Hand-over note, customer visit, delivery vehicle project

The customer builds parcel boxes and patrol bodies and sells finished vehicles to campuses and courier depots. They want us to supply what goes underneath: an unmanned four-wheel skateboard chassis with a sensor tower, ready for their own bodies. They expect to take 400 a year.

What they need:
- Payload 520 kg, on bodies up to 2.4 m long and 0.9 m wide. Loading deck no higher than 700 mm. Their body shop will follow our fixing pattern.
- At most 3.2 m long, 1.25 m wide and 1.85 m high, to suit cycle-lane gates and depot doors. At most 550 kg without cargo, for their vehicle lift.
- 7.5 kW drive rating, 45 km/h on the level, and a laden start on a 20 percent ramp.
- Turns within a 4.2 m radius, measured at its outermost corner. Ground clearance 120 mm.
- It runs on the depots' existing pack: 76.8 V, 10 kWh, 90 kg, 600 x 760 x 200 mm, with a plug in the middle of one 760 mm side. One person must be able to swap it without lifting and with the cargo body in place.
- The main ranging sensor sits at least 1.4 m above the road. The forward cameras may shift their aim against the chassis by no more than 0.2 degrees at 1 g of braking.
- A bystander on either side can stop it. From 45 km/h, laden, it stands within 25 m, even if the main supply to its controls has failed.
- Outdoors all year: rain, road salt and full sun.
- Room in front for a 440 x 140 mm number plate.

Money: they compared us with a converted golf cart. We need a build cost near 12,000 dollars without the driving computer and ranging sensor, and no more than 150,000 dollars of tooling in all. Materials, processes and suppliers are open.

# The design

**What the brief turns into**

The design mass is 460 kg, so the laden vehicle weighs 980 kg. Centred midway along the deck fixings, the payload lies about 190 mm behind the middle of the wheelbase. With the empty weight shared evenly, that puts some 2.7 kN on each rear wheel. The frame is sized for 2 g. On the ramp the wheels must push 980 x 9.81 x (0.196 + 0.015) = 2.03 kN, or 481 N m at a 237 mm tyre radius.

**Getting the pack out from under a cargo body**

1. *The pack slides out sideways between the axles.* Lifting it out means removing the body. Dropping it needs a pit. Pulling it out at the tail meets the driven axle. So the right side has an 890 x 250 mm hatch, and the frame has an 862 mm clear bay for the 760 mm pack and its tracks.
2. *It rides on a folded steel drawer in roller tracks.* The tracks are rated 300 kg against about 109 kg. A sprung latch catches the drawer at home and again 300 mm out. Beyond that it rolls onto a depot trolley, which hooks on a steel plate on the sill. With a knob on the latch, a hand could lift it with no trolley there and drop 109 kg. So the latch's pin ends inside its body and is tapped M6, and a pull handle kept on the trolley lifts it. A lock must keep this handle on the trolley until the hook is on the plate, and the hook on the plate until the handle is back and the drawer is either caught by the latch or wholly on the trolley; it has still to be worked out. Two knob screws clamp it home against rubber buffers.

**A frame with a hole in its side**

3. *Welded 40 mm box tube in S355.* A pressed platform would be lighter for its stiffness, but its dies don't fit the tooling limit. Sawn tube and laser-cut plate need only a jig. No diagonal can cross the battery opening, so stiff corners replace it: the four posts have 4 mm walls, where most tubes have 2.
4. *The rails over the rear springs have 3 mm walls.* Each spring pushes up with about 2.3 kN laden, 4.6 kN at 2 g, between crossbars 710 mm apart. The moment is 4.6 x 315 x 395 / 710 = 806 N m, about 165 MPa in a 40 x 40 x 3 tube, under half of S355's yield.
5. *The body stands on ten steel pads, not on the skins.* Their tops are at 616 mm, 3 mm above the plastic. Each bolt enters an M10 sleeve welded through a crossbar.

**One motor, ten to one**

6. *A rigid rear axle with one motor.* Two direct hub motors would each have to make 240 N m on the ramp. One 7.5 kW motor of 75 N m peak, through 18:52 and 19:66 helical gears, gives 75 x 10.03 x 0.95 = 715 N m. At 6,000 rpm that means 53 km/h. A single 10:1 stage with the same final pinion would need a wheel 490 mm across, larger than the tyre.
7. *The motor lies behind the axle at the same height.* Its fins are 204 mm across, which leaves 135 mm to the road. The gear case's lowest ears leave 134 mm.
8. *Tempered 42CrMo4 half-shafts.* Half the peak torque on the 21.4 mm neck gives 16 x 358,000 / (pi x 21.4³) = 186 MPa in shear. The wheels run on their own bearings, so the shafts carry no vehicle weight.

**Wheels that steer in a narrow body**

9. *Double wishbones in front, four links and a lateral rod behind.* A rigid front axle would have to pass through the steering and the frame's cradle. The wheels have 50 mm of travel each way; the payload takes about 24 mm at the rear (1.56 kN / 64 N/mm). A 25 mm anti-roll bar helps the narrow 886 mm track.
10. *A rack behind the front axle* turns the wheels 38 degrees inside and 31 outside. At a standstill, with 2.5 kN allowed on each front wheel, a grip of 0.8 and the kingpins meeting the road 55 mm from the tyres' middle, both tyres resist with 2 x 0.8 x 2,500 x √(0.145²/8 + 0.055²) = 301 N m, or 2.7 kN at the 110 mm arms. The servo's 26 N m on an 8.5 mm pinion radius gives 3.1 kN, and its 43 N m peak gives 5.1 kN. At full lock the inner arm's lever shrinks to about 60 mm and parking takes some 3.7 kN, which draws on that peak.

**Stopping when something has failed**

11. *Four hydraulic discs worked by an electric brake unit.* The pistons are 48 mm in front and 30 mm behind, and a valve limits the rear pressure, to make the front wheels lock first. A stop button on each side of the tower cuts the drive and opens a loop to the brake unit. So does a broken wire or a dead 12 V rail. A separate backup battery then feeds brakes, steering and computer. Geared motors in the rear calipers hold the vehicle without power.

**Keeping the cameras still**

12. *The tower is a tube ladder braced by two A frames.* The ladder alone is only 40 mm deep fore and aft. The stays stand on the bumper beam, which puts the two rows of bolts 163 mm apart. The lidar and the tower's five front cameras sit on this frame, not on the plastic, so heat in the skin can't turn them.

**Skins chosen for the tooling limit**

13. *Vacuum-formed ASA with a 3 mm wall.* Injection moulds for skirts 2.4 m long would use up the tooling money, while forming needs one-sided tools. Only the small camera pods are moulded. A dark skirt outgrows the steel by about 4.8 mm at its far screw, so its middle sill screw locates it and the outermost slots allow 6 mm each way.

**Making it, at 400 a year**

- Tubes: sawn, drilled and welded. Closed frame tubes have 8 mm drains, because the frame is dip coated inside and out, then powder coated.
- Plates, brackets and trays: laser cut, and folded where needed.
- Knuckles and rear bearing carriers: investment cast, since arms and ears surround a barrel. Their barrels are bored for the bearings.
- Gear case: sand cast A356, both halves from one pattern.
- Hubs, shafts and gears: turned, then broached or hobbed. All four hubs are alike.
- Bought: wheels, brakes, dampers, rack, differential, motor core, power electronics, lamps and sensors.

**Cables and hoses**

The pack plugs into a distribution box with the main fuse and contactor. Orange cables run from there to inverter, charger and converter. Two trays above the battery bay carry the main runs fore and aft; the harness hangs in loops to the axle. Brake hoses loop to each caliper. Each skirt carries its own loom.

**Assembly and service**

1. Weld and coat the frame; set the rivet nuts.
2. Fit steering and front corners, then the electrical units.
3. Build gearbox, motor and axle on a bench; lift them in from below; add the anti-roll bar.
4. Fit tracks, drawer and hatch.
5. Lower the wired tower frame on and fit its six M12 bolts.
6. Screw on the skins with lamps and sensors fitted; add the wheels; align and calibrate.

**Check against the brief**

- Payload 520 kg: the rear rails hold it in bending by the sum above, but fatigue at the damper lugs' welds on them has still to be calculated; the rest of the frame is to be proved by a load test.
- Body space: met, 2.63 m behind the tower and 1.02 m wide. The fixings span 2.32 x 0.84 m, so a shorter body can't use all ten pads, and the load on those it does use has to be worked out for each length. Deck height: met, 616 mm.
- Size: met, about 2,908 x 1,116 x 1,663 mm over lamps and pods, and about 1,220 mm wide over the front tyres at full lock.
- Mass: 460 kg is the design value. The pieces' estimated masses add up to about 490 kg, still under 550; that would raise the laden weight in the sums above by 3 percent. To be weighed.
- Drive rating 7.5 kW: met. 45 km/h: met, with gearing for 53; about 300 N of drag at 12.5 m/s takes 3.8 kW.
- Ramp start: met, 715 against 481 N m. Rated torque holds only about 11 percent, so the inverter derates on long climbs.
- Turning: met, about 3.8 m at the outer front corner. Clearance: 134 mm empty and about 122 mm laden, under the anti-roll bar's plates, before the tyres flatten. Laden it misses the 120, as any tyre flattens by more than those 2 mm. So the anti-roll bar and its plates must sit higher, by an amount worked out from the tyres' load curve; gear case, motor and wishbone plates need the same check, and the laden clearance is to be measured.
- Existing pack: met, it fits the bay and plugs in at its far side. Swap: layout met, but its safety is missed until the trolley's lock for the pull handle is worked out; pulling force to be tested.
- Ranging sensor: met, 1,571 mm. Camera aim: estimated at 0.09 degrees per g on the tower, against 0.2 allowed; the low nose camera sits on the plastic skin, and isn't shown to keep to this limit. Work out the skin's tilt at 1 g; if it is too much, this camera needs a bracket on the frame. Both to be tested.
- Stop buttons: met, one on each side. Stopping: 12.5² / (2 x 0.4 x 9.81) = 20 m at the brake unit's 0.4 g, plus reaction time. Of the 25 m this leaves 5 m, or 0.4 s, for the brakes to respond; that they do isn't shown, so the unit's maker must state its response time on either supply. To be tested, also with the main supply dead.
- Rain, salt and sun: coating, drains, seals and slots are provided; to be tested.
- Number plate: met, on its own plinth.
- Cost and tooling: not costed, so neither the 12,000 nor the 150,000 dollars is shown to be kept; both need a priced parts and tool list before release. The tube frame, formed skins, single case pattern and common hub serve them.

Weak spots that stay open: no anti-lock system, so on a slippery road the front wheels can lock and no longer steer, and we must ask the customer whether to add one; about 7 degrees of roll per g laden, as an estimate; and heavy roots in the knuckle castings, so the first ones should be X-rayed.

Another is tipping, which I don't accept. On a grip of 0.8 the vehicle tips before it slides once its centre of mass is above 443 / 0.8 = 554 mm, and all cargo lies above 616. An evenly filled body that reaches the allowed 1.85 m has its middle at 1,233 mm. Even with the whole vehicle's centre of mass there, it tips only at 443 / 1,233 = 0.36 g. So the driving computer must slow it in bends to 0.25 g, which leaves room for its lean; a tilt test with the highest load allowed is to check this.

The model doesn't have these changes yet: it lacks the trolley with its lock and the computer's limit for bends, and its anti-roll bar, gear case, motor and wishbone plates still sit at their old heights.

design.py (build123d, millimetres) builds the pieces and their assembly, and ends with product, the parts list, where each made piece names the folder of its shop programs. Its other words: bodies: what moves as one, the first standing still; joins: how the copies of a body hold; joints: a tree, each at 0 in the pose drawn; stops: copies that meet at the end of a range; loops: pins that close a linkage; couples: gears, screws, belts and cables; rolls: how it runs on the floor; springs: their two ends; cables: drawn only; order: each copy with the way it comes from, and how far; show: about six seconds of the product at work; along: threaded on before the wire is fixed; bends: pressed aside as the other moves; carries: the load of its use; yearly: how many are made in a year; spec: the ratings, loads, sizes and flows of such a product; drives: what moves each axis; tools: tool points with their payload; unit: two parts of one bought reducer or screw; tolerances: datums, sizes and fits that matter, by piece. Part 1 of 6:

FILE: design.py
"""Unmanned four-wheel skateboard chassis with a sensor tower. The nose points to -y; +x is the vehicle's left."""
import contextlib
import functools
import math

from build123d import *


# ---- Main sizes
WHEELBASE, TRACK, TYRE_R = 1730, 886, 237
FRONT_Y, REAR_Y, AXLE_Z = -WHEELBASE / 2, WHEELBASE / 2, TYRE_R
HALF, DECK_Z, TOP_Z = 512, 613, 1663  # half the body's width, the skirts' top edge, the tower's rear edge
SIDES = (-1, 1)  # right, left

# ---- Skins: vacuum formed over raised tools, and drawn where they lie on the vehicle
WALL, GAP, EDGE_R, OVERRUN = 3, 3, 8, 20  # formed wall; shut line; radius of edges; how far a form runs past its trim line
DRAFT, FORM_PLAY = math.tan(math.radians(1.3)), 0.2  # what the free side of a formed wall may stray by
M6_CLEAR, SENSOR_HOLE, CAMERA_HOLE, BUTTON_HOLE, LEAD_HOLE = 6.6, 22, 18, 22.5, 12
SHOULDER, SNUG_HOLE, FLOAT_HOLE, WELL_HOLE = (8, 3.6), 8.5, 10, 12  # the skins' screws tighten on a shoulder; snug holes locate a skin, and it grows with heat in the wider ones
GROWTH = 0.004  # how much more a dark skin grows in the sun than the frame under it
KEYHOLE, PEG_AT, PEG_HOLE = (22, 12, 13), 14, 3.2  # a tower camera's opening: its two diameters and their distance
CAMERA_DEPTH, CAMERA_TAB, FOAM = 8.9, (44, 24, 17), (3, 8)  # the brackets' tabs behind the skin: width, and length to the bend and to the tip; foam at lidar and cameras
SENSOR_BODY, SENSOR_L, NOTCH_AT = 18, 22, 11.2  # an ultrasonic sensor behind its bezel; the notch of a 22 switch hole to IEC 60947-5-1

TOWER_BACK_Y, TOWER_CORNER_R, CREASE_R, TOWER_SEAM_Z = -1187, 10, 25, 1089
TOWER_CREASE = ((615, 185, -1422), (1490, 344, -1377))  # z, x, y of the slanted crease
TOWER_SCREW_Y, PANEL_SCREW_Z, HEAD_SCREW_Z, PANEL_LOCK_Z = -1217, (660, 851, 1042), (1130, 1419), 1059
LOCK_WELL = (16, 2)  # floor diameter, depth
BROW_Y, BROW_X, BROW_R, BROW_Z, BROW_FOOT_Z = -1418, 499, 155, 1537, 1486
STRIP_Y, STRIP_RAMP = -1222, 18  # the step that ends the side strip beside the brow
SCOOP_WALL, SCOOP_R, SCOOP_Z = ((503, -1228), (332, -1418)), 520, (1508, 1574)  # ends, radius and height of the scoop's back wall
SCOOP_ROOF, SCOOP_FLOOR = 50, 53  # degrees
CHIN = ((135, 1532), (95, 1484), (1441, -1381))  # half width and z at its top and at its lower edge; z and y of its foot
LIDAR_Z, LIDAR_MOUTH, LIDAR_WINDOW, LIDAR_SINK = 1571, (156, 118), (114, 76), 14
EYES = ((174, 1596), (217, 1352))  # x and z of the cameras on their wedges
EYE_TURN, EYE_BASE, EYE_TAIL = 32, (20, 40), 92  # degrees inward; half the length of the camera's slope and half the wedge's height; how far its tail reaches from the camera's middle
STOP_AT, START_AT = (-1262, 1131), (-1258, 1334)  # y, z
POD_Z, POD_H, POD_WALL, POD_LEAD_Y = 1201, (78, 62), 2.5, -1253  # height at the root and at the tip
POD_PLAN, POD_END = ((470, -1168), (558, -1234), (526, -1309), (450, -1312)), 485
POD_SCREW_Y, POD_SCREW_Z, POD_BOSS = -1262, 19, (8, 3.4)  # outside and pilot of the bosses for two tapping screws

SEAM_Y, SKIRT_END = 1215, 1213  # the seams to the fascias; the skirts end short of them, to grow
BAND_CORNER_Y, BAND_X, BAND_Y, BAND_Z, BAND_SCREW = -1280, 185, -1422, 507, (113, 557)
LAMP_X, LAMP_Z, LAMP_W, LAMP_H, LAMP_DEEP, LAMP_SCREW = (422, 266), 554, 156, 74, 12, 50
LAMP_VENT = ((62, -28), (12, 5))  # the slot in a lower corner of each lamp's frame: place and size
LAMP_LENS, LAMP_PAD, PAD_SLOPE = (114, 38), (336, 86, 3), 27  # each pair of lamps stands on a raised surround
LEDGE_Z, LEDGE_PLAN = (431, 485), ((510, -1305), (358, -1411))
CHEEK_PLAN, CHEEK_R, CHEEK_Z, TUCK = ((511, -1249), (363, -1418)), 150, 334, ((HALF, 260), (465, 188))
SHIELD_Y, SHIELD_FLAT_X, SHIELD_EDGE, CHIN_RISE = -1441, 200, (362, -1419), 0.1
SHIELD_STEP, SHIELD_CURVE = 6, 226  # the shield stands proud of the cheeks; its outline runs in on a quarter ellipse of this width
PLINTH, PLINTH_Z, PLINTH_Y, PLATE = (534, 144), 365, -1444, (440, 140)  # number plate to GA 36
NOSE_BOSS, NOSE_Y, NOSE_CAMERA_Z = (50, 442, 512), -1448, 468  # width, lower and upper z
BUMPER_SENSOR, CORNER_SENSOR, TOW_AT, TOW_HOLE, NOSE_SIDE_SCREW = (173, 463), (437, 456), (-115, 464), 22, (-1242, 474)

TAIL_Y, TAIL_LOW_Y, TAIL_Z = 1443, 1308, (496, 466, 292, 198)
TAIL_SCREW, TAIL_POD_Y, TAIL_POD_Z = (1242, 590), (1268, 1436), 558
TAIL_POD_H, TAIL_POD_PROUD, TAIL_POD_PANEL, TAIL_POD_SCREW_Y = (68, 48), 18, (32, 100), (1300, 1380)
TAIL_LAMP_X, TAIL_SENSOR_X, TAIL_FIT_Z, TAIL_CAMERA_Z = 370, 220, 540, 522

SKIRT_Z, SKIRT_TRIM_X, SKIRT_LEAN, SKIRT_LEAN_Z, SKIRT_EDGE_R = 172, 468, 2.8, 545, 10
BEVEL_Z, BEVEL_IN = 568, 3  # the upper band leans in
ARCH_R, ARCH_Z, FLARE_X, FLARE_R, FLARE_SLOPE, FLARE_LEAN = 288, 240, 528, 299, 53, 2.4
MID_Y, SKIRT_SCREW_Z = 37, 590  # hatch, screws and sensors are centred on MID_Y
SKIRT_SCREW_Y = (-1156, *(MID_Y + 466 * k for k in (-1.5, -0.5, 0.5, 1.5)), 1170)
SKIRT_SENSOR_Y, MARKER_Y, SILL_SCREW_Y = (-1098, MID_Y - 462, MID_Y + 462), (-992, MID_Y), (MID_Y - 350, MID_Y, MID_Y + 350)
SILL_SCREW_X = 476
WELL_X, WELL_D, WELL_SLOPE = 506.3, 20, 58  # floor of the screw wells
HATCH, HATCH_Z, HATCH_R, LOCK_Z = (890, 250), 399, 20, 325
LOCK_D, LOCK_FLATS, LOCK_PLAY = 22, 20, 0.2  # two flats keep the cam lock's barrel from turning
INLET_AT, INLET_HOLE, KEY_AT = (MID_Y + 300, 470), 25, (MID_Y + 220, 470)  # charge inlet and key switch in the left skirt

# ---- Frame: welded square tube. The deck's rails, crossbars and spine show
TUBE, TUBE_WALL, TUBE_R, LOWER_RAIL = 40, 2, 1, (60, 2.5)  # inside radius; the lower rails' width and wall
RAIL_WALL, POST_WALL, CRUSH_SLEEVE = 3, 4, (18, 2.5)  # walls for the rated load at 2 g; sleeves keep the tower's bolts from crushing the tubes
THIN, PAN_T, PLATE_T, LUG_T, THICK, HEAVY = 1.21, 1.9, 3.04, 4.76, 6.35, 9.53  # stock sheet and plate
NUT_HEAD, NUT_HOLE, CLINCH_HOLE, M8_CLEAR, M10_CLEAR, PIVOT_HOLE = 1.5, 9, 8.7, 9, 11, 12.5  # rivet nuts and clinch nuts M6; M12 bolts
DRAIN_HOLE, DRAIN_AT, FOOT_DRAIN_AT = 8, 40, 12  # closed tubes take in the dip coat and drain through holes near their ends
SENSOR_POCKETS, POCKET_Z = (28, 24, 24), 589  # in the deck rails' outer walls, behind the skirts' sensors, with room for the skirts' growth
RAIL_X, RAIL_Z, RAIL_Y = WELL_X - WALL - NUT_HEAD - TUBE / 2, 588, (-1260, 1370)
UNDER_DECK, FLOOR_Z, BEARER_Z, POST_X, BAY = RAIL_Z - TUBE / 2, 196.3, 330, 466, 862
FLOOR_TOP = FLOOR_Z + TUBE / 2
BULKHEAD_Y = tuple(MID_Y + s * (BAY + TUBE) / 2 for s in SIDES)
PIVOT_Y, CRADLE_X, CRADLE_NOSE_Y, LINK_X = 100, 90, -1200, 300  # wishbone pivots before and behind the axle
CROSSBAR_Y = (TOWER_SCREW_Y, FRONT_Y - PIVOT_Y, FRONT_Y + PIVOT_Y, BULKHEAD_Y[0], 640, RAIL_Y[1] - TUBE / 2)
TOWER_BOLT_X, CARGO_X, CARGO_PAD = (140, 420), 420, (70, 32, 7.94)  # the cargo body stands on ten pads, 3 above the skins
CARGO_NUT = (20, 10, 22)  # a steel sleeve through the crossbar under each pad: diameter, thread and its depth
DAMPER_BAR, BEAM_Y, TOW_SOCKET = 500, -1380, (30, 32)
TAB, END_TAB, TAB_EDGE, STUB = (32, 140), (25, 48), 12, 25  # the fascias hang on tapped tabs, four of them on stubs of small tube
LINER_X, LINER = (335, 480), (170, 340, 228)  # half the liner's roof, half its length, z of its ends
LINER_RIB_X, LINER_RIB = 470, (44, 14, 6)  # the ribs that stiffen the liners' legs: their width on the rail, at the knee and at the foot
CABLE_TRAY, CABLE_TRAY_Z, EARTH_Z = (65, 24), 493, (420, 385)  # width and height; the earth studs for the mains and for the 12 V battery
TOWER_POST_X, TOWER_POST_Z, TOWER_BAR_Z, BACK_SCREW_Z = 486.6, (618, 1440), (800, PANEL_LOCK_Z, 1420), (720, 980, 1340)
BACK_POST, BACK_HOLE = (300, 1630), 7.5  # x and top of the posts behind the brow
BACK, BACK_T, LIDAR, LIDAR_SHELF = (1012, 616, 1657), 1.52, (124, 110, 88), (140, 150, 124)
BACK_Y, SEAL_WALL = TOWER_SCREW_Y + TUBE / 2 + NUT_HEAD, 1.2
STAY_LEAN, STAY_LENGTH, STAY_FOOT, STAY_BOLT_X = 6, 930, 196, 50  # two A frames of strut and stay brace the tower against the bumper beam
STRUT_Z, NODE = (612, 1440), (1376, 70)  # the struts' ends; the gussets that join strut, stay and lidar shelf: z and width of their lower edge
AERIAL_SHELF, AERIAL_Y = (80, (-1375, -1200)), -1310  # on the back posts, just under the plastic roof
SHELF, SHELF_Z, RACK_PLATE, NOSE_TRAY, TRAY_Y = (140, (-120, 225)), 410, (136, 100), (300, 200), -1100
PANEL, TOWER_PANEL_W, TOWER_PANEL_AT = (540, 250), 320, 264  # the plates on which the power electronics hang; width and x of the two in the tower

# ---- Electrical units: size, and the pattern of their screws
FOOT = 5
UNITS = {"inverter": ((230, 150, 85), (254, 110)), "charger": ((170, 150, 75), (194, 110)), "converter": ((170, 140, 60), (194, 100)),
         "brake actuator": ((190, 110, 95), (214, 80)),
         "computer": ((260, 170, 70), (284, 130)), "modem": ((120, 80, 30), (144, 0)), "distribution box": ((330, 90, 200), (354, 60)),
         "receiver": ((80, 60, 28), (104, 0)), "parking controller": ((130, 80, 36), (154, 0)),
         "controller": ((180, 110, 44), (204, 0)), "backup battery": ((200, 110, 50), (224, 0)), "aerial": ((80, 60, 18), (104, 0))}
REAR_PANEL_X, FRONT_PANEL_X = {"inverter": -125, "charger": 145}, {"converter": 140, "brake actuator": -130}
COMPUTER_PANEL_X, RADIO_PANEL_X = {"computer": 0}, {"modem": 70, "receiver": -85}
STARTER, STRAP_W, STRAP_Z, HORN_AT = (196, 130, 156), 30, 150, (0, -78)  # the 12 V battery, with a channel for its strap
BOARD, BOARD_HOLES, BOARD_T, BOARD_LIFT, BOX_WALL, BOX_LID_SCREW = (150, 84), (140, 74), 1.6, 10, 2.5, (168, 98)

# ---- Battery drawer and hatch
PACK, PACK_SCREW, DRAWER_X, DRAWER_Z, DRAWER_T, DRAWER_HALF, DRAWER_LIP = (600, 760, 200), (630, 600), (-446, 330), 284, PLATE_T, 402, 425.5
TRACK_L, TRACK_SCREW_X, TRACK_DEEP, ROLLER_D, ROLLER_PITCH, LIP_Z = 880, (-360, 0, 360), 26, 26, 120, 340
TRACK_PLAY, TRACK_FLARE, LIP_TAPER = 2, (280, 30, 6), (30, 10)  # above and beside the lips; the top flange's half length, and the run and rise of its flared ends; the lips' lead-in
DRAWER_PULL, PLUG, PLUG_GAP, HANDLE_AT, HANDLE = 900, (40, 120, 60), 3, (-428, MID_Y + 215), (120, 12, 50)  # the handle's centres, bar and height
LATCH_AT, LATCH_LIFT, LATCH_D, LATCH_THREAD, LATCH_BOSS, LATCH_HOLE = (-390, MID_Y + 412), 10, 10, (16, 9), (44, 76), 14
OUT_STOP = 300  # the latch catches the drawer again here, while its weight still lies well inside the last rollers
CLAMP_AT, CLAMP_SCREW, CLAMP_HOLE = (397, 380), (10, 18, 40), 14  # y and z of the two screws that hold the drawer home; their thread, length and knob
STOP_BAR, DRAWER_BUFFER, BUFFER_SQUEEZE, BUFFER_HALF = 160, (30, 20), 3, 335  # rubber takes the pack's last 3 before the lugs seat
RIB, RIB_Z, BUFFER, BUFFER_Y = (740, 20, 1.5), 362, (10, 14.5), 440  # the hatch's stiffener, on elastic adhesive: length, side and wall
KEEPER, CAM_DEPTH = (400, 80), 13  # the steel plate on the sill behind which the lock's cam turns, and on which the swap trolley hooks
PAN_UNITS, BOX_X = {"controller": (-375, MID_Y, 90), "backup battery": (0, MID_Y - 230, 180), "parking controller": (0, MID_Y + 300, 0)}, 395  # x, y and turn, under the drawer
HINGE_AT, HINGE_Y, HINGE_R, HINGE_SCREW, HATCH_SWING, CAM_R = (-503, 543), (MID_Y - 300, MID_Y + 300), (24, 30), 24, 90, 66
HINGE_PLAY = (0.2, 3.2)  # each way along the pin: the front hinge locates the hatch, and the rear one lets it grow

# ---- Wheels 13 x 4.50B with 145/50 R13 tyres, four studs on a 100 circle. z runs outboard from the bearing's inner face
HUB_X, STUD_R, STUD_TURN = 396, 50, (6, 6, 50, 50)
BEARING = (35, 68, 37)  # double-row wheel bearing
HUB_FACE, HUB_FLANGE, HUB_D, PILOT_D, HUB_END = 56, 46, 120, 54, 74
HUB_POCKET, HUB_SEAT, HUB_NECK = 40, 54, (45, 58)  # the nut's pocket and its floor; the neck, which widens into the flange
DISC_D, DISC_Z, WHEEL_SEAT, RIM_MID = 200, (29, 38), HUB_FACE + 6, TRACK / 2 - HUB_X
RIM_R, RIM_FLANGE_R, RIM_HALF, RIM_WELL_R, TYRE_HALF = 165, 178, 57, 145, 70
CARRIER_D, CARRIER_Z, CARRIER_BORE, CLIP = 86, (-6, 43), 58, (71, 2.65)  # the barrel round the bearing
KNUCKLE_RISERS, CARRIER_RISERS = (54, (140, 36, -65)), (48, (45, -45, 180))  # diameter, and degrees round the barrel's rim, over the roots of arm and ears
STUD_HEAD, STUD_RELIEF = (18, 4), (78, 40)  # a wheel stud's head; the barrel's end is cut down to this diameter from this z, to clear it
CALIPER_AT, WEB_Z, EAR_R, PISTONS = (58, 42), (-6, 8), 13, {"Front": 48, "Rear": 30}  # the front brakes do 72 % of the work or more, and lock first
SPLINE, SPLINE_NECK, AXLE_THREAD = (1, 24, 25), 21.4, 16  # module, teeth, pressure angle

# ---- Front suspension and steering, as x and z on the left
TRAVEL, BUSH, SLEEVE, CUP, LEG, LEG_OFFSET = 50, (18, 30, 40), (36, 34), (44, 33, 26), 25, 8
LOWER_PIVOT, LOWER_BALL, UPPER_PIVOT, UPPER_BALL = (140, 172), (375, 155), (150, 350), (360, 335)
STUD_SEAT, EAR_T, EAR_W, STUD_TAPER = 22, 16, 36, (14, 0.1)  # the ball studs' taper of 1 in 10, and its diameter at the ear's mouth
DAMPER_FOOT, DAMPER_TOP, GUSSET, LUG_R = (140, 38), (212, 497), (104, 176), 19  # the foot is measured on the wishbone
COIL_D, COIL_L, COIL_TURNS, COIL_WIRE, COIL_TOP = 68, {"Front": 146, "Rear": 170}, {"Front": 6.5, "Rear": 8}, {"Front": 11, "Rear": 10}, 40  # the springs as fitted; their upper seat below the eye
# The rack lies behind the tie rods' outer balls, so the inner wheel turns further than the outer: 38 against 31 degrees at full lock
RACK_Y, RACK_Z, RACK_HALF, RACK_STROKE, RACK_BODY, TIE_BALL = FRONT_Y + 158, 250, 140, 60, 62, (366, FRONT_Y + 110, 235)
RACK_D, PINION_D, RACK_FEET, STEER_FEET = 22, 17, (70, 70), (70, 140)
BELLOWS_FOLDS, BELLOWS_BORES, BELLOWS_WALL, BELLOWS_NECK = (13, 8), (32, 46), 1.8, (18, 12)  # number and pitch; inside, at root and crest; the neck's diameter and length
JOINT_Z, JOINT_D, JOINT_L, JOINT_HUB = 282, 32, 104, 34  # double universal joint to DIN 808: its lower end, diameter, length, and from an end to its cross
PINION_Y = RACK_Y - (RACK_D + PINION_D) / 2 - 0.1

# ---- Rear suspension, as y and z from the axle
LINK_EYES, LINK_RUN, REAR_DAMPER_FOOT, PANHARD_X, PANHARD_Z = ((-30, -67), (-30, 70)), (287, 20), (90, -40), 190, 405
EYE_BALL, EYE_D, EYE_W, LINK_TUBE, LINK_END = 26, 38, 15, (22, 5), 38
AXLE_TUBE, AXLE_TUBE_X, AXLE_FLANGE, FLANGE_BOLT_R = (60, 4), (88, 360), 108, 43
TUBE_SPIGOT = (AXLE_TUBE[0] - 2 * AXLE_TUBE[1] - 0.4, 8)
ROLL_BAR, ROLL_BAR_BUSH_X = (25, 200, 268, 56), 124  # anti-roll bar: diameter, x of its legs, their length, bend radius; it adds 270 N m a degree to the springs' 500
BAR_FLAT, BAR_EYE = (0.4 * ROLL_BAR[0], 1.96 * ROLL_BAR[0], 46, 1.2 * ROLL_BAR[0]), (22, 10.5)  # its flattened ends: thickness, width, length, run-out; the eye from the end, and its size
BAR_BUSH, SADDLE_T, SADDLE_PITCH, BAR_PLATE = (44, 30), 3, 76, (100, 40)  # side and length of a split bush
DROP_LINK, DROP_BALL, DROP_STUD = 120, 16, (16, 40)  # between a drop link's balls; from a ball to its stud's collar and to its tip
BAR_TWIST = 9  # degrees between the bar's legs, with one rear damper at the end of its stroke

# ---- Gearbox and motor. x runs aft from the axle, z toward the left
FIRST_STAGE, FINAL_STAGE, HELIX, BACKLASH = (2, 18, 52), (2.5, 19, 66), 15, 0.12  # normal module, pinion, wheel; both gears of the layshaft are left-handed, so their thrusts oppose
LAY_AT, FIRST_CENTRES = (module * (pinion + wheel) / 2 / math.cos(math.radians(HELIX)) for module, pinion, wheel in (FINAL_STAGE, FIRST_STAGE))
INPUT_AT = LAY_AT + FIRST_CENTRES
TIGHT, SEAT_TIGHT, PRESS = 0.012, 0.02, 0.08  # interference of bearings on shafts (k5), of wheel bearings in their barrels (N7), and of bushes and studs
SEAT_PLAY, END_FLOAT, LEAD_IN, WAVE_WASHER = 0.02, 0.3, 1, (46.6, 39.2, 0.6, 2.2)  # outer rings slide in case and shield (H7); the washer's outside, bore, strip and working height
CASE_R, CASE_WALL, CASE_IN, CASE_SIDE, CASE_OUT, CASE_BOSS, CASE_DRAFT = (100, 57), 7, 50, 62, 78, (54, 36, 50), 2
CASE_EAR, CASE_SCREWS, CASE_DOWELS = (10, 12), ((-107, 0), (-76, 76), (70, 93), (160, 71), (246, 0)), ((115, 82),)
DOWEL_HOLE, DOWEL_POSITION = {-1: 6, 1: 6.02}, 0.03  # the dowels are pressed into the right half and slide into the left
DIFF_BEARING, SHAFT_BEARING, TAIL_BEARING, AXLE_SEAL, MOTOR_SEAL, SEAL_Z = (40, 68, 15), (25, 52, 15), (20, 47, 14), (28, 47, 7), (24, 40, 7), 67.5
SEAL_SHOULDERS, SEAL_RAMP = (40, 33), (58, 24, 20)  # bores of the shoulders on which the seals sit; a half-shaft's lead-in for its seal: z, diameter and degrees
FLANGE_GUIDE = (29, 80, 46)  # the axle flange's funnel, which centres the half-shaft before it meets the seal: throat, its end, mouth
FINAL_GEAR_Z, LAY_GEAR_Z, CAGE_D, CAGE_BOLT_R, LAY_SEAT, ROTOR_SEAT = (-38, -12), (16, 40), 96, 57, 30, 21
MOTOR_Z, STACK_Z, STATOR_D, ROTOR_D, MOTOR_D, SHIELD_D = (92, 212), (112, 192), (100, 160), 98.6, 172, 192
HALF_SHAFT_D, STATOR_SHRINK, STATOR_SHOULDER, FIN_D = 32, 0.24, 156, 204  # the housing is shrunk on at 200 C, and still grips at 150 C
MOTOR_BOLT_R, TIE_BOLT_R, SHIELD_T, FINS, GLAND_D = 38, 87, 20, 40, 16
GLAND_AT = ((-30, 57), (0, 64), (30, 57), (56, 32))  # three phases and the thermistor


# ======== Helpers
LOW, HIGH = (Align.CENTER, Align.CENTER, Align.MIN), (Align.CENTER, Align.CENTER, Align.MAX)
UP, DOWN, LEFT, RIGHT, FORE, AFT = (0, 0, 1), (0, 0, -1), (1, 0, 0), (-1, 0, 0), (0, -1, 0), (0, 1, 0)


def tan(degrees):
    return math.tan(math.radians(degrees))


def polar(r, degrees):
    return r * math.cos(math.radians(degrees)), r * math.sin(math.radians(degrees))


def at(origin, z=UP, x=None):
    """A place whose z axis points along z."""
    return Location(Plane(origin=origin, z_dir=z, x_dir=x) if x else Plane(origin=origin, z_dir=z))


def both(points):
    """The points and their mirror images across the vehicle's middle."""
    return [(s * x, *rest) for x, *rest in points for s in SIDES]


def block(x, y, z):
    """A box between two values on each axis."""
    return Solid.make_box(abs(x[1] - x[0]), abs(y[1] - y[0]), abs(z[1] - z[0]), Plane((min(x), min(y), min(z))))


def pin(place, d, start, end):
    """A cylinder on a place's z axis."""
    return place * Solid.make_cylinder(d / 2, end - start, Plane((0, 0, start)))


def lump(points, inset=0.0):
    """The convex body through the points, with every face moved in by inset."""
    with BuildPart() as body:
        ConvexPolyhedron(points)
        for plane in [Plane(face).offset(-inset) for face in body.faces()] if inset else []:
            split(bisect_by=plane, keep=Keep.BOTTOM)
    return body.part


def swollen(core, by):
    """A convex core grown all round, which rounds its edges."""
    with BuildPart() as body:
        add(core)
        offset(amount=by)
    return body.part


def pebble(points, inset):
    """The convex body through the points, with rounded edges."""
    return swollen(lump(points, EDGE_R), EDGE_R - inset)


def slab(plane, inset=0.0, size=3000):
    """All that lies behind a plane, moved back by inset."""
    return plane.location * block((-size, size), (-size, size), (-size, -inset))


def facet(a, b, z):
    """The upright plane through two points in plan, on the left side, facing outward."""
    return Plane(origin=(*a, z), x_dir=(a[0] - b[0], a[1] - b[1], 0), z_dir=(a[1] - b[1], b[0] - a[0], 0))


def on_facet(plane, x, z, side=1):
    """The place on an upright facet at x and z, or its mirror image."""
    point = plane.origin + plane.x_dir * ((x - plane.origin.X) / plane.x_dir.X)
    return at((side * point.X, point.Y, z), (side * plane.z_dir.X, plane.z_dir.Y, 0), (plane.x_dir.X, side * plane.x_dir.Y, 0))


def flank(y, z, side, start):
    """The place on a skin's side wall, which draws in from the body's full width at y = start."""
    return at((side * (HALF - DRAFT * abs(y - start)), y, z), (side, math.copysign(DRAFT, y), 0), UP)


# ======== Skins. Each *_form(inset) is the solid outer shape at 0, and the forming tool at WALL.
def crease(z):
    """x and y of the tower's crease at a height."""
    (z0, x0, y0), (z1, x1, y1) = TOWER_CREASE
    share = (z - z0) / (z1 - z0)
    return x0 + share * (x1 - x0), y0 + share * (y1 - y0)


def nose_trunk(start, corner_y, foot, top, z0, z1, inset):
    """Tower or lamp band from z0 to z1: drafted sides, flat corner facets and a flat front, which meet in a crease from foot to top (z, x, y)."""
    (za, xa, ya), (zb, xb, yb), back = foot, top, start + OVERRUN + WALL
    corner_x = HALF - DRAFT * (start - corner_y)
    points = [(HALF + DRAFT * (back - start), back, z) for z in (z0, z1)]
    for z in (z0, z1):
        x, y = xa + (xb - xa) * (z - za) / (zb - za), ya + (yb - ya) * (z - za) / (zb - za)
        slope = (corner_y - ya) / (corner_x - xa)
        edge_y = (y + slope * (HALF - DRAFT * start - x)) / (1 - slope * DRAFT)
        points += [(x, y, z), (HALF - DRAFT * (start - edge_y), edge_y, z)]
    with BuildPart() as trunk:
        add(lump(both(points), inset))
        fillet([e for e in trunk.edges() if abs(e.center().X) > corner_x - 2 * WALL and e.center().Y < corner_y + 2 * WALL and abs((e % 0).Z) > 0.9],
               TOWER_CORNER_R - inset)
    return trunk.part


def tower_trunk(z0, z1, inset):
    return nose_trunk(TOWER_BACK_Y, BAND_CORNER_Y, *TOWER_CREASE, z0 - 2 * OVERRUN, z1 + 2 * OVERRUN, inset)


def drafted_end(z, way, start, inset=0.0):
    """All on the inner side of an end face that draws in toward the nose or the tail; way is 1 for a roof."""
    return slab(Plane(origin=(0, start, z), z_dir=(0, math.copysign(DRAFT, start), way)), inset)


def tower_front(x, z, side=1):
    """The place on the tower's front face, or on the brow."""
    if z > BROW_Z:
        return at((side * x, BROW_Y, z), FORE, LEFT)
    return at((side * x, crease(z)[1], z), (0, -1, crease(z + 0.5)[1] - crease(z - 0.5)[1]), LEFT)


@functools.cache
def tower_panel_form(inset):
    with BuildPart() as form:
        add(tower_trunk(TOWER_CREASE[0][0], TOWER_SEAM_Z, inset))
        fillet([e for e in form.edges() if abs(e.center().X) < TOWER_CREASE[1][1] and abs((e % 0).Z) > 0.9], CREASE_R - inset)
        add(drafted_end(TOWER_SEAM_Z + OVERRUN, 1, TOWER_BACK_Y, inset), mode=Mode.INTERSECT)
        add(drafted_end(DECK_Z - OVERRUN, -1, TOWER_BACK_Y, inset), mode=Mode.INTERSECT)
        with Locations(tower_front(0, PANEL_LOCK_Z) * Pos(0, 0, -LOCK_WELL[1] - inset)):
            Cone(LOCK_WELL[0] / 2 + 0.27 * inset, LOCK_WELL[0] / 2 + 0.27 * inset + 14, 8, align=LOW, mode=Mode.SUBTRACT)
    return form.part


def tower_side(y, z, side):
    return flank(y, z, side, TOWER_BACK_Y)


def eye_base(x, z, side):
    return at(tower_front(x, z, side).position, FORE, LEFT)


def eye(x, z, side):
    """The face of a camera wedge; the left and the right camera look level, and across each other."""
    return eye_base(x, z, side) * Pos(0, 0, EYE_BASE[0] * tan(EYE_TURN)) * Rot(0, -side * EYE_TURN, 0)


def eye_wedge(side, inset):
    """A camera wedge on a face: the camera's slope, a long tail and two flanks."""
    (w, h), turn = EYE_BASE, tan(EYE_TURN)
    slopes = [((-w, 0), (-turn, 0)), ((EYE_TAIL, 0), (2 * w * turn / (EYE_TAIL - w), 0)), ((w, h), (0.17, 0.78)), ((w, -h), (0.17, -0.78))]
    with BuildPart() as core:
        Box(400, 400, 60)
        for (u, v), (du, dv) in slopes:
            add(slab(Plane(origin=(side * u, v, 0), z_dir=(side * du, dv, 1)), EDGE_R), mode=Mode.INTERSECT)
    return swollen(core.part, EDGE_R - inset) & block((-200, 200), (-200, 200), (-WALL - 5, 60))


def scoop(inset, roofed):
    """What the left corner scoop takes away: a ring round its curved back wall, with the roof or with the floor."""
    chord, reach = facet(*SCOOP_WALL, 0), 110
    half = math.dist(*SCOOP_WALL) / 2
    centre = Vector(*SCOOP_WALL[0]) / 2 + Vector(*SCOOP_WALL[1]) / 2 - chord.z_dir * math.sqrt(SCOOP_R**2 - half**2)
    z, slope, far = (SCOOP_Z[1], SCOOP_ROOF, SCOOP_Z[0] - 300) if roofed else (SCOOP_Z[0], -SCOOP_FLOOR, 2 * TOP_Z)
    with BuildPart() as cut:
        with BuildSketch(Plane(origin=centre, x_dir=LEFT, z_dir=FORE)):
            Polygon((SCOOP_R - 1 + roofed, far), (SCOOP_R - 1 + roofed, z), (SCOOP_R + reach, z + reach * tan(slope)), (SCOOP_R + reach, far), align=None)
            if inset:
                offset(amount=inset, kind=Kind.INTERSECTION)
        revolve(axis=Axis(centre, DOWN), revolution_arc=90)
    return cut.part


def cone_rims(builder):
    """The edges where a scoop or a screw well runs out into the skin."""
    return [edge for face in builder.faces().filter_by(GeomType.CONE) for edge in face.edges() if edge.geom_type != GeomType.CIRCLE]


def chin_camera():
    (_, z1), (z0, y0) = CHIN[1:]
    return at((0, (BROW_Y + y0) / 2, (z0 + z1) / 2), (0, z0 - z1, BROW_Y - y0), LEFT)


@functools.cache
def tower_head_form(inset):
    back, (x2, z2), (x1, z1), (z0, y0) = TOWER_BACK_Y + OVERRUN, *CHIN
    wide = lambda y: HALF - DRAFT * (TOWER_BACK_Y - y)
    half = [(wide(back), back), (wide(STRIP_Y), STRIP_Y), (BROW_X, STRIP_Y - STRIP_RAMP), (BROW_X - 4, BROW_Y)]
    with BuildPart() as brow:
        with BuildSketch(Plane.XY.offset(z0 - OVERRUN)) as plan:
            Polygon(*half[::-1], *[(-x, y) for x, y in half], align=None)
            fillet(plan.vertices().group_by(Axis.Y)[0], BROW_R)
            fillet([v for v in plan.vertices() if STRIP_Y - STRIP_RAMP - 1 < v.Y < STRIP_Y + 1], 2 * EDGE_R)
            if inset:
                offset(amount=-inset, kind=Kind.INTERSECTION)
        extrude(amount=300, dir=UP)
        add(drafted_end(TOP_Z, 1, TOWER_BACK_Y, inset), mode=Mode.INTERSECT)
        fillet([e for e in brow.faces().sort_by(Axis.Z)[-1].edges() if e.center().Y < back - WALL - 1], EDGE_R - inset)
        add(slab(Plane(origin=(0, BROW_Y, BROW_Z), z_dir=(0, BROW_FOOT_Z - BROW_Z, BROW_Y - crease(BROW_FOOT_Z)[1])), inset), mode=Mode.INTERSECT)
        for s in SIDES:
            add(slab(Plane(origin=(s * SCOOP_WALL[1][0], BROW_Y, BROW_Z), z_dir=(s * 0.42, -0.8, -0.43)), inset), mode=Mode.INTERSECT)
        add([scoop(inset, True), scoop(inset, True).mirror(Plane.YZ)], mode=Mode.SUBTRACT)
        fillet(cone_rims(brow), EDGE_R - inset)
        fillet([e for e in brow.edges().filter_by(Axis.X) if abs(e.center().Z - BROW_Z) < WALL], EDGE_R - inset)
    low, high = Vector(x1, BROW_Y, z1), Vector(x2, BROW_Y, z2)
    root = low + Vector(20, 60, -60 * (z1 - z0) / (y0 - BROW_Y))
    wing = root + (high - low) * 2.15
    with BuildPart() as chin:
        add(lump(both([low, high, high + Vector(0, 0, 20), root, wing, wing + Vector(0, 0, 44)]), inset))
        fillet([e for e in chin.edges() if e.center().Y < BROW_Y + 50 and e.center().Z < z2 - 5 * WALL], EDGE_R - inset)
    with BuildPart() as form:
        add(tower_trunk(TOWER_SEAM_Z, SCOOP_Z[0] - OVERRUN, inset))
        add([scoop(inset, False), scoop(inset, False).mirror(Plane.YZ)], mode=Mode.SUBTRACT)
        fillet(cone_rims(form), EDGE_R - inset)
        add(brow.part)
        add(chin.part)
        for x, z in EYES:
            for side in SIDES:
                add(eye_base(x, z, side) * eye_wedge(side, inset))
        for level, grow in ((WALL, 1.25 * WALL + 1.6 * inset), (-LIDAR_SINK - inset, 0.35 * inset - 1.25 * LIDAR_SINK)):
            with BuildSketch(Plane(tower_front(0, LIDAR_Z)).offset(level)):
                RectangleRounded(*(v + 2 * grow for v in LIDAR_MOUTH), 22 + grow)
        loft(ruled=True, mode=Mode.SUBTRACT)
        front = form.faces().filter_by(Plane.XZ).sort_by_distance(tower_front(0, TOP_Z - 2 * EDGE_R).position)[0]
        fillet(front.inner_wires().sort_by_distance(tower_front(0, LIDAR_Z).position)[0].edges(), EDGE_R - inset)
        add(drafted_end(TOWER_SEAM_Z - OVERRUN, -1, TOWER_BACK_Y, inset), mode=Mode.INTERSECT)
    return form.part


def skin(form, trim, holes):
    """A formed skin: the outer shape less the tool, trimmed to a box and drilled."""
    with BuildPart() as shell:
        add(form(0))
        add(form(WALL), mode=Mode.SUBTRACT)
        add(block(*trim), mode=Mode.INTERSECT)
        add([pin(place, d, -2 * WALL, WALL) for place, d in holes], mode=Mode.SUBTRACT)
    return shell.part


def tower_panel_holes():
    return [(tower_front(0, PANEL_LOCK_Z) * Pos(0, 0, -LOCK_WELL[1]), FLOAT_HOLE),
            *[(tower_side(TOWER_SCREW_Y, z, s), d) for s in SIDES for z, d in zip(PANEL_SCREW_Z, (WELL_HOLE, WELL_HOLE, SNUG_HOLE))]]


def make_tower_panel():
    return skin(tower_panel_form, ((-2 * HALF, 2 * HALF), (2 * FRONT_Y, TOWER_BACK_Y), (TOWER_CREASE[0][0], TOWER_SEAM_Z - GAP / 2)), tower_panel_holes())


def pod_screws(side):
    return [tower_side(POD_SCREW_Y, POD_Z + way * POD_SCREW_Z, side) for way in SIDES]


def camera_holes(place):
    """For a camera that is nutted to a skin: its barrel and its peg."""
    return [(place, CAMERA_HOLE), (place * Pos(0, PEG_AT, 0), PEG_HOLE)]


def switch_holes(place):
    """For a switch that is turned: the notch for its lug, and its barrel."""
    return [(place * Pos(0, NOTCH_AT, 0), PEG_HOLE), (place, BUTTON_HOLE)]


HEAD_CAMERAS = [chin_camera(), *[eye(x, z, s) for x, z in EYES for s in SIDES]]


def tower_head_holes():
    holes = [hole for place in HEAD_CAMERAS for hole in ((place * Pos(0, KEYHOLE[2], 0), KEYHOLE[1]), (place, KEYHOLE[0]))]
    for s in SIDES:
        holes += [(tower_side(TOWER_SCREW_Y, z, s), d) for z, d in zip(HEAD_SCREW_Z, (SNUG_HOLE, FLOAT_HOLE))]
        holes += [*switch_holes(tower_side(*STOP_AT, s)), (tower_side(*START_AT, s), BUTTON_HOLE), (tower_side(POD_LEAD_Y, POD_Z, s), LEAD_HOLE)]
        holes += [(place, 5) for place in pod_screws(s)]
    return holes


def make_tower_head():
    with BuildPart() as head:
        add(skin(tower_head_form, ((-2 * HALF, 2 * HALF), (2 * FRONT_Y, TOWER_BACK_Y), (TOWER_SEAM_Z + GAP / 2, 2 * TOP_Z)), tower_head_holes()))
        with BuildSketch(Plane(tower_front(0, LIDAR_Z))):
            RectangleRounded(*LIDAR_WINDOW, 6)
        extrude(amount=-2 * LIDAR_SINK, mode=Mode.SUBTRACT)
    return head.part


def make_seam_seal():
    """A T of rubber that fills the seam between panel and head, and laps behind both.."""
    band = lambda inset, half: (tower_panel_form(inset) - tower_panel_form(WALL + SEAL_WALL)) & block(
        (-2 * HALF, 2 * HALF), (2 * FRONT_Y, BACK_Y - 2 * SEAL_WALL), (TOWER_SEAM_Z - half, TOWER_SEAM_Z + half))
    with BuildPart() as seal:
        add([band(1, GAP / 2 + 0.3), band(WALL, 8)])
    return seal.part


def make_camera_seal():
    """Foam round a camera, between its bracket and the skin.."""
    with BuildPart() as seal:
        with BuildSketch():
            for grow, mode in ((13, Mode.ADD), (1.2, Mode.SUBTRACT)):
                for d, y in ((KEYHOLE[0], 0), (KEYHOLE[1], KEYHOLE[2])):
                    with Locations((0, y)):
                        Circle((d + grow) / 2, mode=mode)
            Rectangle(CAMERA_TAB[0], CAMERA_TAB[0] + 1, mode=Mode.INTERSECT)
        extrude(amount=FOAM[1])
    return seal.part


def make_lidar_seal():
    """Foam round the lidar's window.."""
    with BuildPart() as seal:
        with BuildSketch():
            RectangleRounded(LIDAR[0], LIDAR[2], 6)
            RectangleRounded(LIDAR_WINDOW[0] - 2, LIDAR_WINDOW[1] - 4, 1, mode=Mode.SUBTRACT)
        extrude(amount=FOAM[0])
    return seal.part


def fascia_x(y):
    """The outer face of a fascia's side wall."""
    return HALF - DRAFT * (abs(y) - SEAM_Y - GAP)


@functools.cache
def bumper_core(back):
    """The convex lower half of the front fascia, smaller all round by its edge radius, and with its front set back."""
    start, cheek, (x0, z0), (x1, z1) = -SEAM_Y - GAP, facet(*CHEEK_PLAN, 0).offset(-back), *TUCK
    with BuildPart() as core:
        with BuildSketch(Plane(origin=cheek.origin, x_dir=cheek.z_dir, z_dir=-cheek.x_dir)) as profile:
            with Locations((-EDGE_R, CHEEK_Z - CHEEK_R + EDGE_R)):
                Rectangle(1200, 400, align=(Align.MAX, Align.MIN))
            fillet(profile.vertices().group_by(Axis.Y)[0].sort_by(Axis.X)[-1], CHEEK_R - EDGE_R)
        extrude(amount=1200, both=True)
        for plane in (Plane(flank(start, 0, 1, start)), Plane(origin=(x0, start, z0), z_dir=(z0 - z1, -2 * DRAFT * (z0 - z1), x1 - x0)),
                      facet(SHIELD_EDGE, (SHIELD_FLAT_X, SHIELD_Y), 0).offset(-back),
                      Plane.XZ.offset(-SHIELD_Y - back), Plane(origin=(0, start, z1 - 3), z_dir=(0, -CHIN_RISE, -1)),
                      Plane(origin=(0, SHIELD_Y, LEDGE_Z[1]), z_dir=(0, -0.08, 1)), Plane(origin=(0, start + 2 * OVERRUN, 0), z_dir=AFT)):
            add(slab(plane, EDGE_R), mode=Mode.INTERSECT)
        add(core.part.mirror(Plane.YZ), mode=Mode.INTERSECT)
    return core.part


@functools.cache
def shield_core():
    """The bumper's middle, which steps down to the cheeks along a curved edge; smaller all round by its edge radius."""
    with BuildPart() as middle:
        for y, grow in ((SHIELD_Y - 10, -24), (SHIELD_Y + 50, -2)):
            with BuildSketch(Plane.XZ.offset(-y)):
                with Locations(*both([(SHIELD_EDGE[0] - SHIELD_CURVE, CHEEK_Z)])):
                    Ellipse(SHIELD_CURVE + grow, CHEEK_R + grow)
                with Locations((0, CHEEK_Z)):
                    Rectangle(2 * (SHIELD_EDGE[0] + grow), 2 * CHEEK_R, align=(Align.CENTER, Align.MIN))
                    Rectangle(2 * (SHIELD_EDGE[0] - SHIELD_CURVE), 2 * (CHEEK_R + grow))
        loft(ruled=True)
        add(bumper_core(0), mode=Mode.INTERSECT)
    return middle.part


def raised(places, height, rise, inset):
    """A low pad with sloping edges. The places lie along its middle line on its top, from end to end."""
    ways, run = [-1, *[0] * (len(places) - 2), 1], 1 / tan(PAD_SLOPE)
    return lump([(place * Pos(way * deep * run, s * (height / 2 + deep * run), -deep)).position for place, way in zip(places, ways) for s in SIDES
                 for deep in (0, rise + 2 * WALL + 1)], inset)


@functools.cache
def front_fascia_form(inset):
    start, top, (_, ya), (xb, yb) = -SEAM_Y - GAP, DECK_Z + OVERRUN, *LEDGE_PLAN
    back, (low, high) = start + 2 * OVERRUN, LEDGE_Z
    ledge = [(fascia_x(ya), ya, low), (fascia_x(ya), ya, high), (xb, yb, low), (xb, yb, high), (xb - 12, yb + 2, low - 20), (fascia_x(ya + 66), ya + 66, low - 68),
             (fascia_x(back), back, low - 72), (fascia_x(back), back, high + 20)]
    out = lambda by, z: [(fascia_x(BAND_CORNER_Y - by) - WALL, BAND_CORNER_Y - by, z), (BAND_X + 0.2 * by, BAND_Y - by, z), (HALF - 2 * WALL, back, z)]
    cove = out(-4, BAND_Z) + out(15, high - 2) + out(15, high - 12)
    wing, proud = facet(SHIELD_EDGE, (SHIELD_FLAT_X, SHIELD_Y), 0), SHIELD_Y - PLINTH_Y
    plinth = [at((x, PLINTH_Y + max(abs(x) - SHIELD_FLAT_X, 0) * wing.x_dir.Y / wing.x_dir.X, PLINTH_Z), FORE, LEFT)
              for x in (-PLINTH[0] / 2, -SHIELD_FLAT_X, SHIELD_FLAT_X, PLINTH[0] / 2)]
    with BuildPart() as form:
        add(nose_trunk(start, BAND_CORNER_Y, (high, BAND_X, BAND_Y), (top, BAND_X, BAND_Y), high - 10, top + OVERRUN, inset))
        add([swollen(bumper_core(SHIELD_STEP), EDGE_R - inset), swollen(shield_core(), EDGE_R - inset), pebble(both(ledge), inset), lump(both(cove), inset)])
        add(raised(plinth, PLINTH[1], proud, inset))
        surround = raised([lamp_place(sum(LAMP_X) / 2, 1) * Pos(way * LAMP_PAD[0] / 2, 0, 0) for way in SIDES], *LAMP_PAD[1:], inset)
        surround &= slab(Plane.YZ.offset(HALF - 2 * WALL), inset)
        add([surround, surround.mirror(Plane.YZ)])
        add(pebble(both([(NOSE_BOSS[0] / 2 + d, y + d, z + k * d) for d in (0, 18)
                         for y, z, k in ((NOSE_Y, NOSE_BOSS[1], -1.3), (NOSE_Y, high + 2, 0), (BAND_Y - 5, NOSE_BOSS[2], 1.3))]), inset))
        add(drafted_end(top, 1, start, inset), mode=Mode.INTERSECT)
        add(block((-2 * HALF, 2 * HALF), (start + OVERRUN / 2, 2 * FRONT_Y), (0, 2 * DECK_Z)), mode=Mode.INTERSECT)
    return form.part


def lamp_place(x, side):
    return on_facet(facet((fascia_x(BAND_CORNER_Y), BAND_CORNER_Y), (BAND_X, BAND_Y), 0), x, LAMP_Z, side) * Pos(0, 0, LAMP_PAD[2])


def front_sensors():
    return [place for s in SIDES for place in (at((s * BUMPER_SENSOR[0], SHIELD_Y, BUMPER_SENSOR[1]), FORE), on_facet(facet(*LEDGE_PLAN, 0), *CORNER_SENSOR, s))]


NOSE_CAMERA = at((0, NOSE_Y, NOSE_CAMERA_Z), FORE, LEFT)


def front_fascia_holes():
    holes = [*[(place, SENSOR_HOLE) for place in front_sensors()], *camera_holes(NOSE_CAMERA), (at((TOW_AT[0], SHIELD_Y, TOW_AT[1]), FORE), TOW_HOLE)]
    for s in SIDES:
        holes += [(at((s * BAND_SCREW[0], BAND_Y, BAND_SCREW[1]), FORE), FLOAT_HOLE), (flank(*NOSE_SIDE_SCREW, s, -SEAM_Y - GAP), FLOAT_HOLE)]
        holes += [(lamp_place(x, s) * Pos(u, 0, 0), d) for x in LAMP_X for u, d in ((-LAMP_SCREW, SNUG_HOLE), (0, LEAD_HOLE), (LAMP_SCREW, SNUG_HOLE))]
    return holes


def make_front_fascia():
    return skin(front_fascia_form, ((-2 * HALF, 2 * HALF), (2 * FRONT_Y, -SEAM_Y - GAP), (0, DECK_Z)), front_fascia_holes())

@functools.cache
def rear_fascia_form(inset):
    start, (z3, z2, z1, z0) = SEAM_Y + GAP, TAIL_Z
    top, back, (x0, za), (x1, zb) = DECK_Z + OVERRUN, start - OVERRUN, *TUCK
    corners = [(TAIL_Y, top), (TAIL_Y, z3), (TAIL_LOW_Y, z2), (TAIL_LOW_Y, z1), (start + OVERRUN, z0)]
    with BuildPart() as flanks:
        for y in (back - OVERRUN, TAIL_Y + OVERRUN):
            with BuildSketch(Plane.XZ.offset(-y)) as cut:
                half = [(fascia_x(y), 2 * top), (fascia_x(y), za), (fascia_x(y) - 2 * (x0 - x1), za - 2 * (za - zb))]
                Polygon(*half[::-1], *[(-x, z) for x, z in half], align=None)
                fillet(cut.vertices().group_by(Axis.Y)[1], 3 * EDGE_R)
                if inset:
                    offset(amount=-inset, kind=Kind.INTERSECTION)
        loft(ruled=True)
    with BuildPart() as form:
        with BuildSketch(Plane.YZ) as profile:
            Polygon((back, z0 - 4), *corners[::-1], (back, top + 8), align=None)
            fillet([v for v in profile.vertices() if v.X > start], 2 * EDGE_R)
            if inset:
                offset(amount=-inset, kind=Kind.INTERSECTION)
        extrude(amount=2 * HALF, both=True)
        add(flanks.part, mode=Mode.INTERSECT)
        rim = [e for e in form.edges() if abs((e @ 0.5).X) > 1 and (e @ 0.5).Y > back + 2 * WALL and profile.sketch.face().outer_wire().distance_to((0, (e @ 0.5).Y,
                (e @ 0.5).Z)) < 0.1]
        fillet(rim, EDGE_R - inset)
    return form.part


def tail(x, z=TAIL_FIT_Z):
    return at((x, TAIL_Y, z), AFT, RIGHT)


def tail_flank(y, side):
    return flank(y, TAIL_POD_Z, side, SEAM_Y + GAP)


def rear_fascia_holes():
    holes = camera_holes(tail(0, TAIL_CAMERA_Z))
    for s in SIDES:
        holes += [(flank(*TAIL_SCREW, s, SEAM_Y + GAP), FLOAT_HOLE), (tail(s * BAND_SCREW[0], BAND_SCREW[1]), FLOAT_HOLE), (tail(s * TAIL_SENSOR_X), SENSOR_HOLE)]
        holes += [(tail_flank(y, s), d) for y, d in ((TAIL_POD_SCREW_Y[0], SNUG_HOLE), (sum(TAIL_POD_SCREW_Y) / 2, LEAD_HOLE), (TAIL_POD_SCREW_Y[1], SNUG_HOLE))]
        holes += [(tail(s * TAIL_LAMP_X + u), d) for u, d in ((-LAMP_SCREW, SNUG_HOLE), (0, LEAD_HOLE), (LAMP_SCREW, SNUG_HOLE))]
    return holes


def make_rear_fascia():
    return skin(rear_fascia_form, ((-2 * HALF, 2 * HALF), (SEAM_Y + GAP, 2 * REAR_Y), (0, DECK_Z)), rear_fascia_holes())


def skirt_x(y, z):
    """The outer face of the left skirt, away from the arches."""
    return HALF - tan(SKIRT_LEAN) * max(SKIRT_LEAN_Z - z, 0) * (abs(y) < REAR_Y) - BEVEL_IN * max(z - BEVEL_Z, 0) / (DECK_Z - BEVEL_Z)


def skirt_place(y, z, side):
    return at((side * skirt_x(y, z), y, z), (side, 0, skirt_x(y, z - 0.5) - skirt_x(y, z + 0.5)), (0, side, 0))


def slot_travel(y):
    """How far a skirt may slide each way at a screw; the middle sill screw locates it."""
    return math.ceil(GROWTH * abs(y - MID_Y) + 0.5)


def screw_well(y, inset):
    """A well is longer than it is high, to allow for its screw's travel."""
    r, stretch = WELL_D / 2 + inset * tan(45 - WELL_SLOPE / 2), 2 * slot_travel(y) - 3
    with BuildPart() as well:
        with BuildSketch(Plane(origin=(WELL_X - inset, y, SKIRT_SCREW_Z), x_dir=AFT, z_dir=LEFT)):
            SlotCenterToCenter(stretch, 2 * r)
        draft(extrude(amount=14).faces().filter_by(Plane.YZ, reverse=True), Plane.YZ.offset(WELL_X - inset), -WELL_SLOPE)
    return well.part


@functools.cache
def skirt_form(inset):
    """The left skirt; the right one is its mirror image."""
    root = SKIRT_TRIM_X - OVERRUN / 2
    rise, (x0, z0), (x1, z1) = DRAFT * (HALF - root), *TUCK
    sill = (skirt_x(0, SKIRT_Z), SKIRT_Z)
    upper = [(HALF, BEVEL_Z), (HALF - BEVEL_IN, DECK_Z - rise), (root - 9, DECK_Z)]
    middle = [(root - 9, SKIRT_Z - rise), sill, (HALF, SKIRT_LEAN_Z), *upper]
    end = [(root - 9, z0 + (z1 - z0) * (x0 - root + 9) / (x0 - x1)), (x0, z0), *upper]

    def section(points, corners, y):
        with BuildSketch(Plane.XZ.offset(-y)) as cut:
            Polygon(*points, align=None)
            fillet([cut.vertices().sort_by_distance(corner)[0] for corner in corners], SKIRT_EDGE_R)
            if inset:
                offset(amount=-inset, kind=Kind.INTERSECTION)
        return cut.sketch

    with BuildPart() as flare:
        with BuildSketch(Plane.XY.offset(ARCH_Z)) as ring:
            Polygon((root - 9, 0), (FLARE_X, 0), (FLARE_X, FLARE_R), (HALF - 10, FLARE_R + (FLARE_X - HALF + 10) * tan(FLARE_SLOPE)), (root - 9, FLARE_R + 40),
                    align=None)
            fillet(ring.vertices().sort_by_distance((FLARE_X, FLARE_R))[0], 2 * EDGE_R)
            if inset:
                offset(amount=-inset, kind=Kind.INTERSECTION)
                add(Face(Wire.make_polygon([(root, 0), (FLARE_X - inset, 0), (FLARE_X - inset, 9), (root, 9)])))
        add(revolve(axis=Axis((0, 0, ARCH_Z), LEFT), mode=Mode.PRIVATE).rotate(Axis((FLARE_X, 0, ARCH_Z + ARCH_R), AFT), FLARE_LEAN))
        add(slab(Plane(origin=(sill[0], 0, SKIRT_Z + 1), z_dir=(2 * DRAFT, 0, -1)), inset), mode=Mode.INTERSECT)
        add(slab(Plane(origin=(sill[0] - 8, 0, SKIRT_Z - 1), z_dir=(1, 0, -0.9)), inset), mode=Mode.INTERSECT)
        add(slab(Plane(origin=(FLARE_X, ARCH_R, z0 + 20), z_dir=(z0 - z1, 16, x1 - x0)), inset), mode=Mode.INTERSECT)
    with BuildPart() as form:
        extrude(section(middle, (sill, upper[1]), 0), amount=REAR_Y, both=True)
        for way in SIDES:
            extrude(section(end, (end[1], upper[1]), way * REAR_Y), amount=SEAM_Y + 2 * OVERRUN - REAR_Y, dir=(0, way, 0))
            add(Pos(0, way * REAR_Y, 0) * (flare.part if way > 0 else flare.part.mirror(Plane.XZ)))
            add(slab(Plane(origin=(HALF, way * (SEAM_Y + OVERRUN), 0), z_dir=(2 * DRAFT, way, 0)), inset), mode=Mode.INTERSECT)
        wells = [screw_well(y, inset) for y in SKIRT_SCREW_Y]
        add(wells, mode=Mode.SUBTRACT)
        rims = [e for e in form.edges() if min((e @ 0).X, (e @ 1).X) > WELL_X - inset + 0.1 and e.center().Z > BEVEL_Z]
        fillet([e for e in rims if any(well.shell().distance_to(e @ 0.5) < 0.01 for well in wells)], EDGE_R - inset)
        add(block((root, 2 * HALF), (-2 * SEAM_Y, 2 * SEAM_Y), (0, 2 * DECK_Z)), mode=Mode.INTERSECT)
    return form.part


def sill_screw(y, side):
    return at((side * SILL_SCREW_X, y, SKIRT_Z - 0.5), DOWN)


def skirt_holes(side):
    holes = [(skirt_place(y, SKIRT_SCREW_Z, side), SENSOR_HOLE) for y in (*SKIRT_SENSOR_Y, *MARKER_Y)]
    holes += [(sill_screw(y, side), SNUG_HOLE if y == MID_Y else FLOAT_HOLE + 1) for y in SILL_SCREW_Y]
    return holes + [(skirt_place(*INLET_AT, side), INLET_HOLE), *switch_holes(skirt_place(*KEY_AT, side))] * (side > 0)


def skirt(side):
    form = skirt_form if side > 0 else lambda inset: skirt_form(inset).mirror(Plane.YZ)
    with BuildPart() as panel:
        add(skin(form, ((side * SKIRT_TRIM_X, side * 2 * HALF), (-SKIRT_END, SKIRT_END), (0, 2 * DECK_Z)), skirt_holes(side)))
        with BuildSketch(Plane.YZ):
            for y in SKIRT_SCREW_Y:
                with Locations((y, SKIRT_SCREW_Z)):
                    SlotCenterToCenter(2 * slot_travel(y), SNUG_HOLE)
            with Locations((FRONT_Y, ARCH_Z), (REAR_Y, ARCH_Z)):
                Circle(ARCH_R)
                Rectangle(2 * ARCH_R, ARCH_Z, align=(Align.CENTER, Align.MAX))
            if side < 0:
                with Locations((MID_Y, HATCH_Z)):
                    RectangleRounded(HATCH[0] + GAP, HATCH[1] + GAP, HATCH_R + GAP / 2)
        extrude(amount=side * 2 * HALF, mode=Mode.SUBTRACT)
    return panel.part


def make_right_skirt():
    return skirt(-1)


def make_left_skirt():
    return skirt(1)


def lock_section(play=0.0):
    with BuildSketch() as section:
        Circle((LOCK_D + play) / 2)
        Rectangle(LOCK_FLATS + play, 2 * LOCK_D, mode=Mode.INTERSECT)
    return section.sketch


def make_hatch():
    with BuildPart() as door:
        with BuildSketch():
            RectangleRounded(*HATCH, HATCH_R)
            with Locations((0, LOCK_Z - HATCH_Z)):
                add(lock_section(LOCK_PLAY), mode=Mode.SUBTRACT)
        extrude(amount=-WALL)
    return door.part


def pod_hull(inset):
    """The left camera pod as a solid, about its own mid-height."""
    (root, tip), x0, x1 = POD_H, POD_PLAN[0][0], POD_PLAN[1][0]
    return swollen(lump([(x, y, s * (root + (tip - root) * (x - x0) / (x1 - x0)) / 2) for x, y in POD_PLAN for s in SIDES], 2 * POD_WALL), 2 * POD_WALL - inset)


def pod_seat():
    """The tower's corner as the pod sits on it."""
    x, y = crease(POD_Z + POD_H[0] / 2)
    slope = (BAND_CORNER_Y - TOWER_CREASE[0][2]) / (HALF - DRAFT * (TOWER_BACK_Y - BAND_CORNER_Y) - TOWER_CREASE[0][1])
    with BuildPart() as corner:
        add(block((HALF - 100, HALF + 9), (-1400, -1100), (-90, 90)))
        for plane in (Plane(tower_side(TOWER_BACK_Y, 0, 1)), facet((x + 100, y + 100 * slope), (x, y), 0).offset(0.1)):
            add(slab(plane), mode=Mode.INTERSECT)
        add(block((HALF - 100, POD_END), (-1400, -1100), (-90, 90)))
    return corner.part


def pod_eye():
    return on_facet(facet(*POD_PLAN[:2], 0), HALF + 24, 0)


def pod_hollow():
    """What the mould's core fills: the inside, less the two screw bosses."""
    (outer, pilot), length, lean = POD_BOSS, POD_PLAN[1][0] - POD_END, tan(0.6)
    with BuildPart() as bosses:
        with Locations(*[at((POD_END, POD_SCREW_Y, way * POD_SCREW_Z), LEFT) for way in SIDES]):
            for d, way, mode in ((outer, 1, Mode.ADD), (pilot, -1, Mode.SUBTRACT)):
                Cone(*[d / 2 + way * lean * (x - HALF) for x in (POD_END, POD_END + length)], length, align=LOW, mode=mode)
    return pod_hull(POD_WALL) - bosses.part


def make_side_pod():
    with BuildPart() as pod:
        add(pod_hull(0))
        add([pod_hollow(), pod_seat(), *[pin(place, d, -2 * POD_WALL, 1) for place, d in camera_holes(pod_eye())]], mode=Mode.SUBTRACT)
    return pod.part


# ======== Frame
def on_tube(x, off, face, width, height):
    """The place on the wall of a box tube that looks toward face."""
    return at((x, face[1] * width / 2 + abs(face[2]) * off, face[2] * height / 2 + abs(face[1]) * off), face)


def tube(length, holes=(), width=TUBE, height=TUBE, wall=TUBE_WALL):
    """Box tube along x about its middle. A hole is (x, offset, face, d) and goes through that wall only."""
    with BuildPart() as bar:
        with BuildSketch(Plane.YZ):
            RectangleRounded(width, height, TUBE_R + wall)
            RectangleRounded(width - 2 * wall, height - 2 * wall, TUBE_R, mode=Mode.SUBTRACT)
        extrude(amount=length / 2, both=True)
        for x, off, face, d in holes:
            add(pin(on_tube(x, off, face, width, height), d, -wall - 1, 1), mode=Mode.SUBTRACT)
    return bar.part


def lengthwise(x, y0, y1, z):
    return at((x, (y0 + y1) / 2, z), UP, AFT)


def upright(x, y, z0, z1):
    return at((x, y, (z0 + z1) / 2), RIGHT, UP)


RAIL_MID, RAIL_IN = sum(RAIL_Y) / 2, RAIL_X - TUBE / 2
POST_MID, BACK_POST_Z, RAIL = sum(TOWER_POST_Z) / 2, (TOWER_BAR_Z[2] + TUBE / 2, BACK_POST[1]), (TUBE, TUBE, RAIL_WALL)
STUB_Y = {"nose stub": (BAND_Y + WALL + THICK, CROSSBAR_Y[0] - TUBE / 2), "tail stub": (RAIL_Y[1], TAIL_Y - WALL - THICK)}
TOWER_BOLTS, STAY_BOLTS, BACK_TOP_SCREW_Z = [s * x for x in TOWER_BOLT_X for s in SIDES], [s * STAY_BOLT_X for s in SIDES], BACK_POST[1] - TUBE / 2
SMALL = (STUB, STUB, TUBE_WALL)


def sleeve_holes(row, d=CRUSH_SLEEVE[0]):
    return [(x, 0, face, d) for x in row for face in (UP, DOWN)]
